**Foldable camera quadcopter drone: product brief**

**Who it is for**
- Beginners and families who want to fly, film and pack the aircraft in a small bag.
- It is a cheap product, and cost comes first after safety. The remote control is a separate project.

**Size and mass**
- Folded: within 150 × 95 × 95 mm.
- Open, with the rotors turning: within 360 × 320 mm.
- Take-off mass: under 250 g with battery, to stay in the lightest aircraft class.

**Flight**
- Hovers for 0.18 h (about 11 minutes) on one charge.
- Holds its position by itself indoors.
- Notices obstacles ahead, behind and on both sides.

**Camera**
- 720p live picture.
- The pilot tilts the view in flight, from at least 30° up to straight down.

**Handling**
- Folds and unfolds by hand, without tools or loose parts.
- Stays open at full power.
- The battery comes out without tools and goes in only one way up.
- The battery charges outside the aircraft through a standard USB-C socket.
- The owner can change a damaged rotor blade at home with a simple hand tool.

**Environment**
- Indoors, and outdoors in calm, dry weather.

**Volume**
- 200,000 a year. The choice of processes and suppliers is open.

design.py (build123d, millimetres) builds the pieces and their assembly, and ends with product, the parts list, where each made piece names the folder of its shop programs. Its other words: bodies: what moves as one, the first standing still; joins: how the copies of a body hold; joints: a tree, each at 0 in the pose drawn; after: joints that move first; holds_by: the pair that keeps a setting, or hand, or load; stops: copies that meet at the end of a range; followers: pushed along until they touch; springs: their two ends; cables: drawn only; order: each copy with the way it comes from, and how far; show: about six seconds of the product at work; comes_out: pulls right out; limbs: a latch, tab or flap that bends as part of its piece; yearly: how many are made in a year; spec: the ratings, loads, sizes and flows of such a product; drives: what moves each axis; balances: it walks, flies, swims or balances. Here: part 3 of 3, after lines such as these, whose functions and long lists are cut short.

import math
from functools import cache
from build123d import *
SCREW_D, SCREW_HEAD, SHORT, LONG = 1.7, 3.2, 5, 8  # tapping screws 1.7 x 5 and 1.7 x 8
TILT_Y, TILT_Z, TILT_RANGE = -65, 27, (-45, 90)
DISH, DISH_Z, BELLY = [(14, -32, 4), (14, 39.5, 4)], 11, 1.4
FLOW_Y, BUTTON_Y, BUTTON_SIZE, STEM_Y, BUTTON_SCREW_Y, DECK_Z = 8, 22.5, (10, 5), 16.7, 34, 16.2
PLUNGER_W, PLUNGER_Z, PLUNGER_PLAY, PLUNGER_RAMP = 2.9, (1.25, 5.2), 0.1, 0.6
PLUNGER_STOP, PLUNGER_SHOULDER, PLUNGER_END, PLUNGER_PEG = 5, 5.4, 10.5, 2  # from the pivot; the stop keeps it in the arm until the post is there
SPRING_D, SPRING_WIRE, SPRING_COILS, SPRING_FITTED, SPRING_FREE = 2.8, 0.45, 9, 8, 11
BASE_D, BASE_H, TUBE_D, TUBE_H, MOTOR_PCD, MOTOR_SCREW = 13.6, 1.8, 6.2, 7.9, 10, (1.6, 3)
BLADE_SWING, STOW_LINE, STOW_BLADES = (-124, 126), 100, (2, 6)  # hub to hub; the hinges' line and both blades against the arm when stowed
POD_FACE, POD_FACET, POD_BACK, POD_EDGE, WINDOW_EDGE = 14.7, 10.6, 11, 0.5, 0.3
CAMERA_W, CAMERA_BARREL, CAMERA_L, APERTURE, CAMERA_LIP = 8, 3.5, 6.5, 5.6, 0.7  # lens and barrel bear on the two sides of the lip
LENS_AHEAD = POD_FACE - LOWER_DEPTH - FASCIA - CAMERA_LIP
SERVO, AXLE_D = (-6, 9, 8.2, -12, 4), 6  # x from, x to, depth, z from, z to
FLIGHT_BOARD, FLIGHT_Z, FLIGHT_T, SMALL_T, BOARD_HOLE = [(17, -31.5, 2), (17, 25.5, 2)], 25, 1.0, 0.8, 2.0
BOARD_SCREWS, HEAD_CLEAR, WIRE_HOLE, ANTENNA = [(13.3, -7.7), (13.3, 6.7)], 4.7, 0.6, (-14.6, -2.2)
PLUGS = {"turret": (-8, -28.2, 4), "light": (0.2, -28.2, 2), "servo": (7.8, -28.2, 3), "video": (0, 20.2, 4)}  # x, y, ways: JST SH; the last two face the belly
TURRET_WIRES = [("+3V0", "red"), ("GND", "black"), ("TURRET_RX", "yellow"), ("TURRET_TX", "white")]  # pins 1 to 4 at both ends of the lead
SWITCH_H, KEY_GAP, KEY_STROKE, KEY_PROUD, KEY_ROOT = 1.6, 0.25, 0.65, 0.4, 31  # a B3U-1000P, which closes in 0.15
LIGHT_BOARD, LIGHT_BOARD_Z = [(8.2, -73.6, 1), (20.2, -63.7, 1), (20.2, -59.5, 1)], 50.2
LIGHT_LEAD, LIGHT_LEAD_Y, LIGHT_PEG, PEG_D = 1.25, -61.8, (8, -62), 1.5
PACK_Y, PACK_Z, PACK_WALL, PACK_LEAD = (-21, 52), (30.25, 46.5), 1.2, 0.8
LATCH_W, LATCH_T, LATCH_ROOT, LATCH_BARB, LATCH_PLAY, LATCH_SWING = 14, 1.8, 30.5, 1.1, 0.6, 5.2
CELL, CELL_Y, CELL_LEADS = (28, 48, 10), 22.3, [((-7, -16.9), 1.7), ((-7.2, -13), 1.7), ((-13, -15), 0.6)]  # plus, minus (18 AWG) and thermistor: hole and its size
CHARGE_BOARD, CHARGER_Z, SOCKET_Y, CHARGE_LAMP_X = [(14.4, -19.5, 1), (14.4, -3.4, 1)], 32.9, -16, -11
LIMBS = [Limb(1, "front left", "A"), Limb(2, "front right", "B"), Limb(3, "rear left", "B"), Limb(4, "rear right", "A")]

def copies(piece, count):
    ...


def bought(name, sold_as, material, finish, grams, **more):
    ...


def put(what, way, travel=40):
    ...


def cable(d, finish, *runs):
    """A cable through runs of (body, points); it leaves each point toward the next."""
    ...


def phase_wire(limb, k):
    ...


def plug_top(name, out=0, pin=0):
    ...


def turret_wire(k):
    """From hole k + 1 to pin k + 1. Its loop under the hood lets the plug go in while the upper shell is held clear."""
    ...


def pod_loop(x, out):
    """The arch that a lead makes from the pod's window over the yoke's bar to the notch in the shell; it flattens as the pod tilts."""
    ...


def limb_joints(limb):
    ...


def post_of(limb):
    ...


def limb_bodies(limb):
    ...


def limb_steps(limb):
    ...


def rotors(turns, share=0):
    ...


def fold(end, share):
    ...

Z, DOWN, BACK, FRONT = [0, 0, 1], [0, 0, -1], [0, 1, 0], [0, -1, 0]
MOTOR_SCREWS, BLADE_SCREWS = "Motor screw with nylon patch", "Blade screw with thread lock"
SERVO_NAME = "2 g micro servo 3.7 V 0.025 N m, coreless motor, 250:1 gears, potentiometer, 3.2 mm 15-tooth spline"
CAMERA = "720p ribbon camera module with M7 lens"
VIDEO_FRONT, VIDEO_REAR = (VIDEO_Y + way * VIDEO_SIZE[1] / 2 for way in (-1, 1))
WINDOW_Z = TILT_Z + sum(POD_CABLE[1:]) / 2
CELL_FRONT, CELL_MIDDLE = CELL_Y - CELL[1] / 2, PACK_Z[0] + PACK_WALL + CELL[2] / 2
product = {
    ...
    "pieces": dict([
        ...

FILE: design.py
        bought("Servo case", SERVO_NAME, "ABS", "blue plastic", 2), bought("Servo output", SERVO_NAME, "acetal (POM)", "white plastic", 0.1),
        bought("Front camera", CAMERA, "PC", "black plastic", 0.9), bought("Flow camera", "optical flow ribbon camera module with M7 lens", "PC", "black plastic", 0.9),
        bought("Video module", "2.4 GHz Wi-Fi video module for two cameras, 3.7 V 1 W, with wire antenna", "FR4", "blue plastic", 3),
        bought("Infrared emitter", "3 mm infrared LED 940 nm, 50 mA 0.07 W", "epoxy", "#15151c plastic", 0.1), bought("Infrared receiver", "38 kHz infrared receiver, 5 mm dome, 3 V", "epoxy", "#0a0a0c plastic", 0.3),
        bought("Battery plug", "2-pole blade battery connector 25 A, right angle", "PA6", "black plastic", 1.2), bought("Battery socket", "2-pole blade battery socket 25 A, right angle", "PA6", "black plastic", 0.8),
        *(bought(f"{name.capitalize()} plug", f"JST SH {ways}-way socket with keyed plug", "PA6", "white plastic", 0.15) for name, (_, _, ways) in PLUGS.items()),
        bought("Barometer foam", "self-adhesive open-cell foam pad 5 x 5 x 3", "foam", "black foam", 0.01),
        bought("Cell", "lithium polymer pouch cell 102848, 3.7 V 1.2 Ah 25C, with 18 AWG leads and 68k NTC thermistor", "aluminium laminate", "aluminium", 27),
        (MOTOR_SCREWS, {"bought": f"ISO7045 M{MOTOR_SCREW[0]}x{MOTOR_SCREW[1]}"}),
        *((f"{name} screw", {"bought": f"TAPPING {SCREW_D}x{SHORT}", "finish": "blackened steel"}) for name in ("Cover", "Pod", "Turret", "Nose", "Tail", "Board", "Deck")),
        *((f"{name} screw", {"bought": f"TAPPING {SCREW_D}x{LONG}", "finish": "blackened steel"}) for name in ("Pivot", "Cap", "Belly")),
    ]),
    "bodies": {
        "frame": ["Lower shell-1"],
        **{name: parts for limb in LIMBS for name, parts in limb_bodies(limb).items()},
        "pod": ["Pod front-1", "Pod back-1", "Upper fascia-1", "Lower fascia-1", *copies("Lens", 2), "Front camera-1", "Servo case-1", *copies("Pod screw", 2)],
        "battery": ["Battery tray-1", "Battery lid-1", "Cell-1", "Charge board-1", "Battery socket-1"],
    },
    "joins": [
        ["Left light strip-1", "Nose bezel-1", "glue"], ["Right light strip-1", "Nose bezel-1", "glue"],
        *([drum, "Yoke-1", "glue"] for drum in copies("Drum", 2)),
        *([part, "Pod front-1", "glue"] for part in ("Upper fascia-1", "Lower fascia-1", "Front camera-1")), ["Flow camera-1", "Belly cover-1", "glue"],
        ["Lens-1", "Upper fascia-1", "glue"], ["Lens-2", "Lower fascia-1", "glue"],
        *([*limb.own("Foot pad"), limb.copy, "press"] for limb in LIMBS[:2]), ["Servo output-1", "Drum-1", "press"],
        *([part, "Turret board-1", "solder"] for part in (*copies("Infrared emitter", 4), "Infrared receiver-1")),
        *([f"{name.capitalize()} plug-1", "Flight board-1", "solder"] for name in ("battery", *PLUGS)), ["Barometer foam-1", "Flight board-1", "glue"],  # only a plug's socket is soldered
        ["Battery lid-1", "Battery tray-1", "weld"], ["Charge board-1", "Battery tray-1", "glue"], ["Battery socket-1", "Charge board-1", "solder"],  # the weld is ultrasonic
        ["Cell-1", "Battery tray-1", "glue"],  # double-sided tape
    ],
    "joints": [
        *(joint for limb in LIMBS for joint in limb_joints(limb)),
        {"name": "camera tilt", "type": "hinge", "on": "frame", "moves": "pod", "at": [0, TILT_Y, TILT_Z], "axis": [1, 0, 0], "range": TILT_RANGE},  # the servo sets both ends
        {"name": "battery slide", "type": "slide", "on": "frame", "moves": "battery", "at": [0, 10, sum(PACK_Z) / 2], "axis": BACK, "range": [0, 70], "comes_out": True,
         "after": {"battery latch": -LATCH_SWING}, "holds_by": ["battery latch", "Upper shell-1"]},
    ],
    "limbs": [
        {"name": "battery latch", "of": "Battery lid-1", "box": [[-LATCH_W / 2 - 0.5, LATCH_ROOT, PACK_Z[1] - 2], [LATCH_W / 2 + 0.5, PACK_Y[1] + 1, PACK_Z[1] + 3]],
         "at": [0, LATCH_ROOT, PACK_Z[1] - LATCH_T / 2], "axis": [1, 0, 0], "range": [-LATCH_SWING, 0]},
        {"name": "power key", "of": "Power button-1", "box": [[-7, STEM_Y - 3, DISH_Z - 1], [7, KEY_ROOT, FLIGHT_Z]], "at": [0, KEY_ROOT, DECK_Z + 0.5], "axis": [1, 0, 0],
         "range": [-round(math.degrees(KEY_STROKE / (KEY_ROOT - STEM_Y)), 1), 0]},  # its gap, the switch's travel and their scatter
    ],
    "stops": [
        *({"joint": f"{limb.name} fold", "at": at, "between": [limb.copy, "Lower shell-1"]} for limb in LIMBS for at in (0, limb.fold)),
        *({"joint": f"{limb.name} blade hinge {k + 1}", "at": limb.sense * end, "between": [limb.blade(k), limb.blade(1 - k)]} for limb in LIMBS for k in range(2) for end in BLADE_SWING),
        {"joint": "battery slide", "at": 0, "between": ["Battery tray-1", "Lower shell-1"]},
    ],
    "followers": [{"joint": f"{limb.name} detent", "between": [*limb.own("Detent plunger"), post_of(limb)], "toward": -1} for limb in LIMBS],
    "springs": [{"copy": limb.own("Detent spring")[0], "from": [f"{limb.name} arm", limb.point(PLUNGER_END + SPRING_FITTED, 0, sum(PLUNGER_Z) / 2)],
                 "to": [f"{limb.name} plunger", limb.point(PLUNGER_END, 0, sum(PLUNGER_Z) / 2)]} for limb in LIMBS],
    "drives": [  # a rotor's speed is the motor's without load; with its blades it hovers at 6,100 rpm on 5.3 mN m and reaches 8,500
        *({"joint": f"{limb.name} spin", "by": [*limb.own("Motor stator"), *limb.own("Motor bell")], "rated": 0.006, "peak": 0.012, "speed": 14800 * 6} for limb in LIMBS),
        {"joint": "camera tilt", "by": ["Servo case-1", "Servo output-1"], "rated": 0.01, "peak": 0.025, "speed": 90},
    ],

    # VBAT: 3.7 V from the cell, by the battery plug: 6 A in hover, 21 A at most. The pack's protection is its fuse, and cuts at 25 to 33 A.
    # VBUS: 5 V 1 A from the pack's USB-C port to its switching charger, which watches the cell's thermistor.
    # VMOT: VBAT behind the main switch, 20 A: the four bridges and their controllers.
    # VSW: VBAT behind a second switch and a 2 A fuse, 0.8 A: servo, video module, nose lights and the regulator. The power button latches both switches.
    # +3V0: the regulator, 0.15 A: controller, inertial sensor, barometer, radio, turret.
    # Motors: one bridge of six MOSFETs each, commutated by U2 to U5 and held to 5 A by its shunt, and three 26 AWG wires from its solder holes, gripped in a fork beside the hinge. Position is read from the windings.
    # Tilt servo: a controller timer, by the servo plug. Turret: four emitters and the receiver, by the turret plug. Nose lights: a switched output, by the light plug.
    # Cameras: a 6 mm ribbon each to the video module, which hangs on the video plug. The stop is on the remote; the power button on the belly cuts all drives.
    "cables": [
        *(phase_wire(limb, k) for limb in LIMBS for k in range(3)),
        *(turret_wire(k) for k in range(len(TURRET_WIRES))),
        *(cable(0.7, finish, ("frame", [(x, LIGHT_LEAD_Y, LIGHT_BOARD_Z + SMALL_T), (x, LIGHT_LEAD_Y + 0.5, 52.6), (x + 0.6, -58, 54.6), (x + 3, -48, 53), (x + 6, -36, 53.5), (x + 11, -22, 53), (x + 6, -17, 51), (x + 2, -24, 48.5),
                                        plug_top("light", 7, x / 2.5), plug_top("light", 0, x / 2.5)]))
          for x, finish in ((LIGHT_LEAD, "red rubber"), (-LIGHT_LEAD, "black rubber"))),
        cable(1.2, "orange rubber", ("pod", [(3, TILT_Y + y, WINDOW_Z) for y in (SERVO[2] / 2, POD_BACK - 2, POD_BACK + 0.5)]),
              ("frame", [*pod_loop(3, 0.5), (2.6, -30, 19.6), (2.6, -28.2, 16.2), (5.2, -28, 13.8), plug_top("servo", 1.6), plug_top("servo")])),
        cable(0.3, "#b8741a plastic", ("pod", [*((-1.2, TILT_Y + y, TILT_Z + z) for y, z in ((CAMERA_L - LENS_AHEAD, -13.4), (0, -13.6), (5.5, -12.6), (7.6, -7))), (-1.2, TILT_Y + POD_BACK - 1, WINDOW_Z), (-1.2, TILT_Y + POD_BACK + 0.5, WINDOW_Z)]),
              ("frame", [*pod_loop(-1.2, 0), (-1.2, -28, 19.5), (0, VIDEO_FRONT + 0.5, DECK_Z + 1.7)])),
        cable(0.3, "#b8741a plastic", ("frame", [(0, FLOW_Y - 4, DISH_Z + 7), (0, VIDEO_REAR - 0.5, DECK_Z + 1.7)])),
        cable(1.2, "white rubber", ("frame", [plug_top("video"), plug_top("video", 2), (-2.6, 31, 22), (-5.2, 27.5, 20.8), (-5.4, 21, 19.6), (-7.5, 8, 20.2), (-8, VIDEO_REAR, 19.4), (-8, VIDEO_REAR - 2, DECK_Z + 1)])),
        cable(0.8, "grey rubber", ("frame", [(*ANTENNA, FLIGHT_Z - FLIGHT_T), (ANTENNA[0], ANTENNA[1] - 1.5, 21.2), (ANTENNA[0] - 0.6, -9, 20.2), (ANTENNA[0] - 1.4, -31, 20.2)])),
        cable(0.8, "grey rubber", ("frame", [(-10, VIDEO_REAR - 1, DECK_Z), (-10.6, 4, 14.6), (-11.4, 12, 14.2), (-11.4, 31, 14.2)])),
        *(cable(d, finish, ("battery", [(x, CELL_FRONT, CELL_MIDDLE + 2), (x, (CELL_FRONT + 2 * y) / 3, CELL_MIDDLE + 2), (x, y, CELL_MIDDLE - 1), (x, y, CHARGER_Z + SMALL_T)]))
          for ((x, y), d), finish in zip(CELL_LEADS, ("red rubber", "black rubber", "white rubber"))),
    ],
    "order": [
        {"put": ["Lower shell-1"]},
        {"group": "flight board", "steps": [{"put": ["Flight board-1"]}, put([f"{name} plug-1" for name in ("Battery", "Turret", "Light")], Z), put(["Servo plug-1", "Video plug-1", "Barometer foam-1"], DOWN)]},
        put(["@flight board"], DOWN), put(copies("Board screw", 4), DOWN),
        # With the shell open at the top, the light and turret leads are plugged in from above, and the front motors' wires go through the board and are soldered from below.
        put(["Light board-1"], Z),
        *limb_steps(LIMBS[0]), *limb_steps(LIMBS[1]),
        {"group": "sensors", "steps": [{"put": ["Turret board-1"]}, put([*copies("Infrared emitter", 4), "Infrared receiver-1"], Z)]},
        {"group": "turret", "steps": [{"put": ["Turret base-1"]}, put(["@sensors"], Z), put(["Turret cap-1"], Z), put(copies("Cap screw", 2), DOWN)]},
        {"group": "top", "steps": [{"put": ["Upper shell-1"]}, put(["@turret"], Z), put(copies("Turret screw", 2), DOWN)]},
        put(["@top"], Z, 60), put([*copies("Pivot screw", 2), *copies("Tail screw", 2)], DOWN, 60),
        {"group": "nose", "steps": [{"put": ["Nose bezel-1"]}, {"put": ["Left light strip-1", "Right light strip-1"], "path": [[0, 3, 0], [0, 0, -20]]}]},
        put(["@nose"], Z), put(copies("Nose screw", 2), DOWN),
        {"group": "pod", "steps": [{"put": ["Pod front-1"]}, put(["Upper fascia-1", "Lower fascia-1"], FRONT), put(copies("Lens", 2), FRONT), put(["Front camera-1"], BACK), put(["Servo case-1", "Servo output-1"], BACK),
                                   put(["Pod back-1"], BACK), put(copies("Pod screw", 2), BACK)]},
        {"group": "camera", "steps": [{"put": ["Yoke-1"]}, put(["@pod"], FRONT), put(["Drum-1"], [1, 0, 0]), put(["Drum-2"], [-1, 0, 0])]},
        # The camera's leads rise into the open notch with the yoke. Servo, rear motors and video module are connected on the board's underside.
        put(["@camera"], DOWN, 60),
        *limb_steps(LIMBS[2]), *limb_steps(LIMBS[3]),
        {"group": "belly", "steps": [{"put": ["Belly cover-1"]}, put(["Flow camera-1", "Video module-1", "Power button-1"], Z), put(copies("Deck screw", 3), Z)]},
        put(["@belly"], DOWN), put(["Pivot screw-3", "Pivot screw-4", *copies("Belly screw", 2)], DOWN),
        put([*copies("Blade A", 4), *copies("Blade B", 4)], Z), put(copies(BLADE_SCREWS, 8), Z),
        {"group": "charger", "steps": [{"put": ["Charge board-1"]}, put(["Battery socket-1"], Z)]},
        {"group": "battery", "steps": [{"put": ["Battery tray-1"]}, put(["@charger"], Z), put(["Cell-1"], Z), put(["Battery lid-1"], Z)]},
        put(["@battery"], BACK, 80),
    ],
    "show": [
        {"light": True, "seconds": 0.3},
        {"move": {**rotors(3), "camera tilt": TILT_RANGE[1]}, "seconds": 1.4, "steady": True},
        {"move": {**rotors(6), "camera tilt": TILT_RANGE[0]}, "seconds": 1.4, "steady": True},
        {"move": {**rotors(6, 1), "camera tilt": 0}, "seconds": 0.6},
        {"move": fold("rear", 1), "seconds": 0.7}, {"move": fold("front", 1), "seconds": 0.7},
        {"move": fold("front", 0), "seconds": 0.5}, {"move": fold("rear", 0), "seconds": 0.5}, {"move": rotors(6), "seconds": 0.4},
    ],
    "spec": {"size": [300, 270, 90], "grams": 190, "volts": 3.7, "watts": 22, "run_hours": 0.18, "rpm": 8000},
}
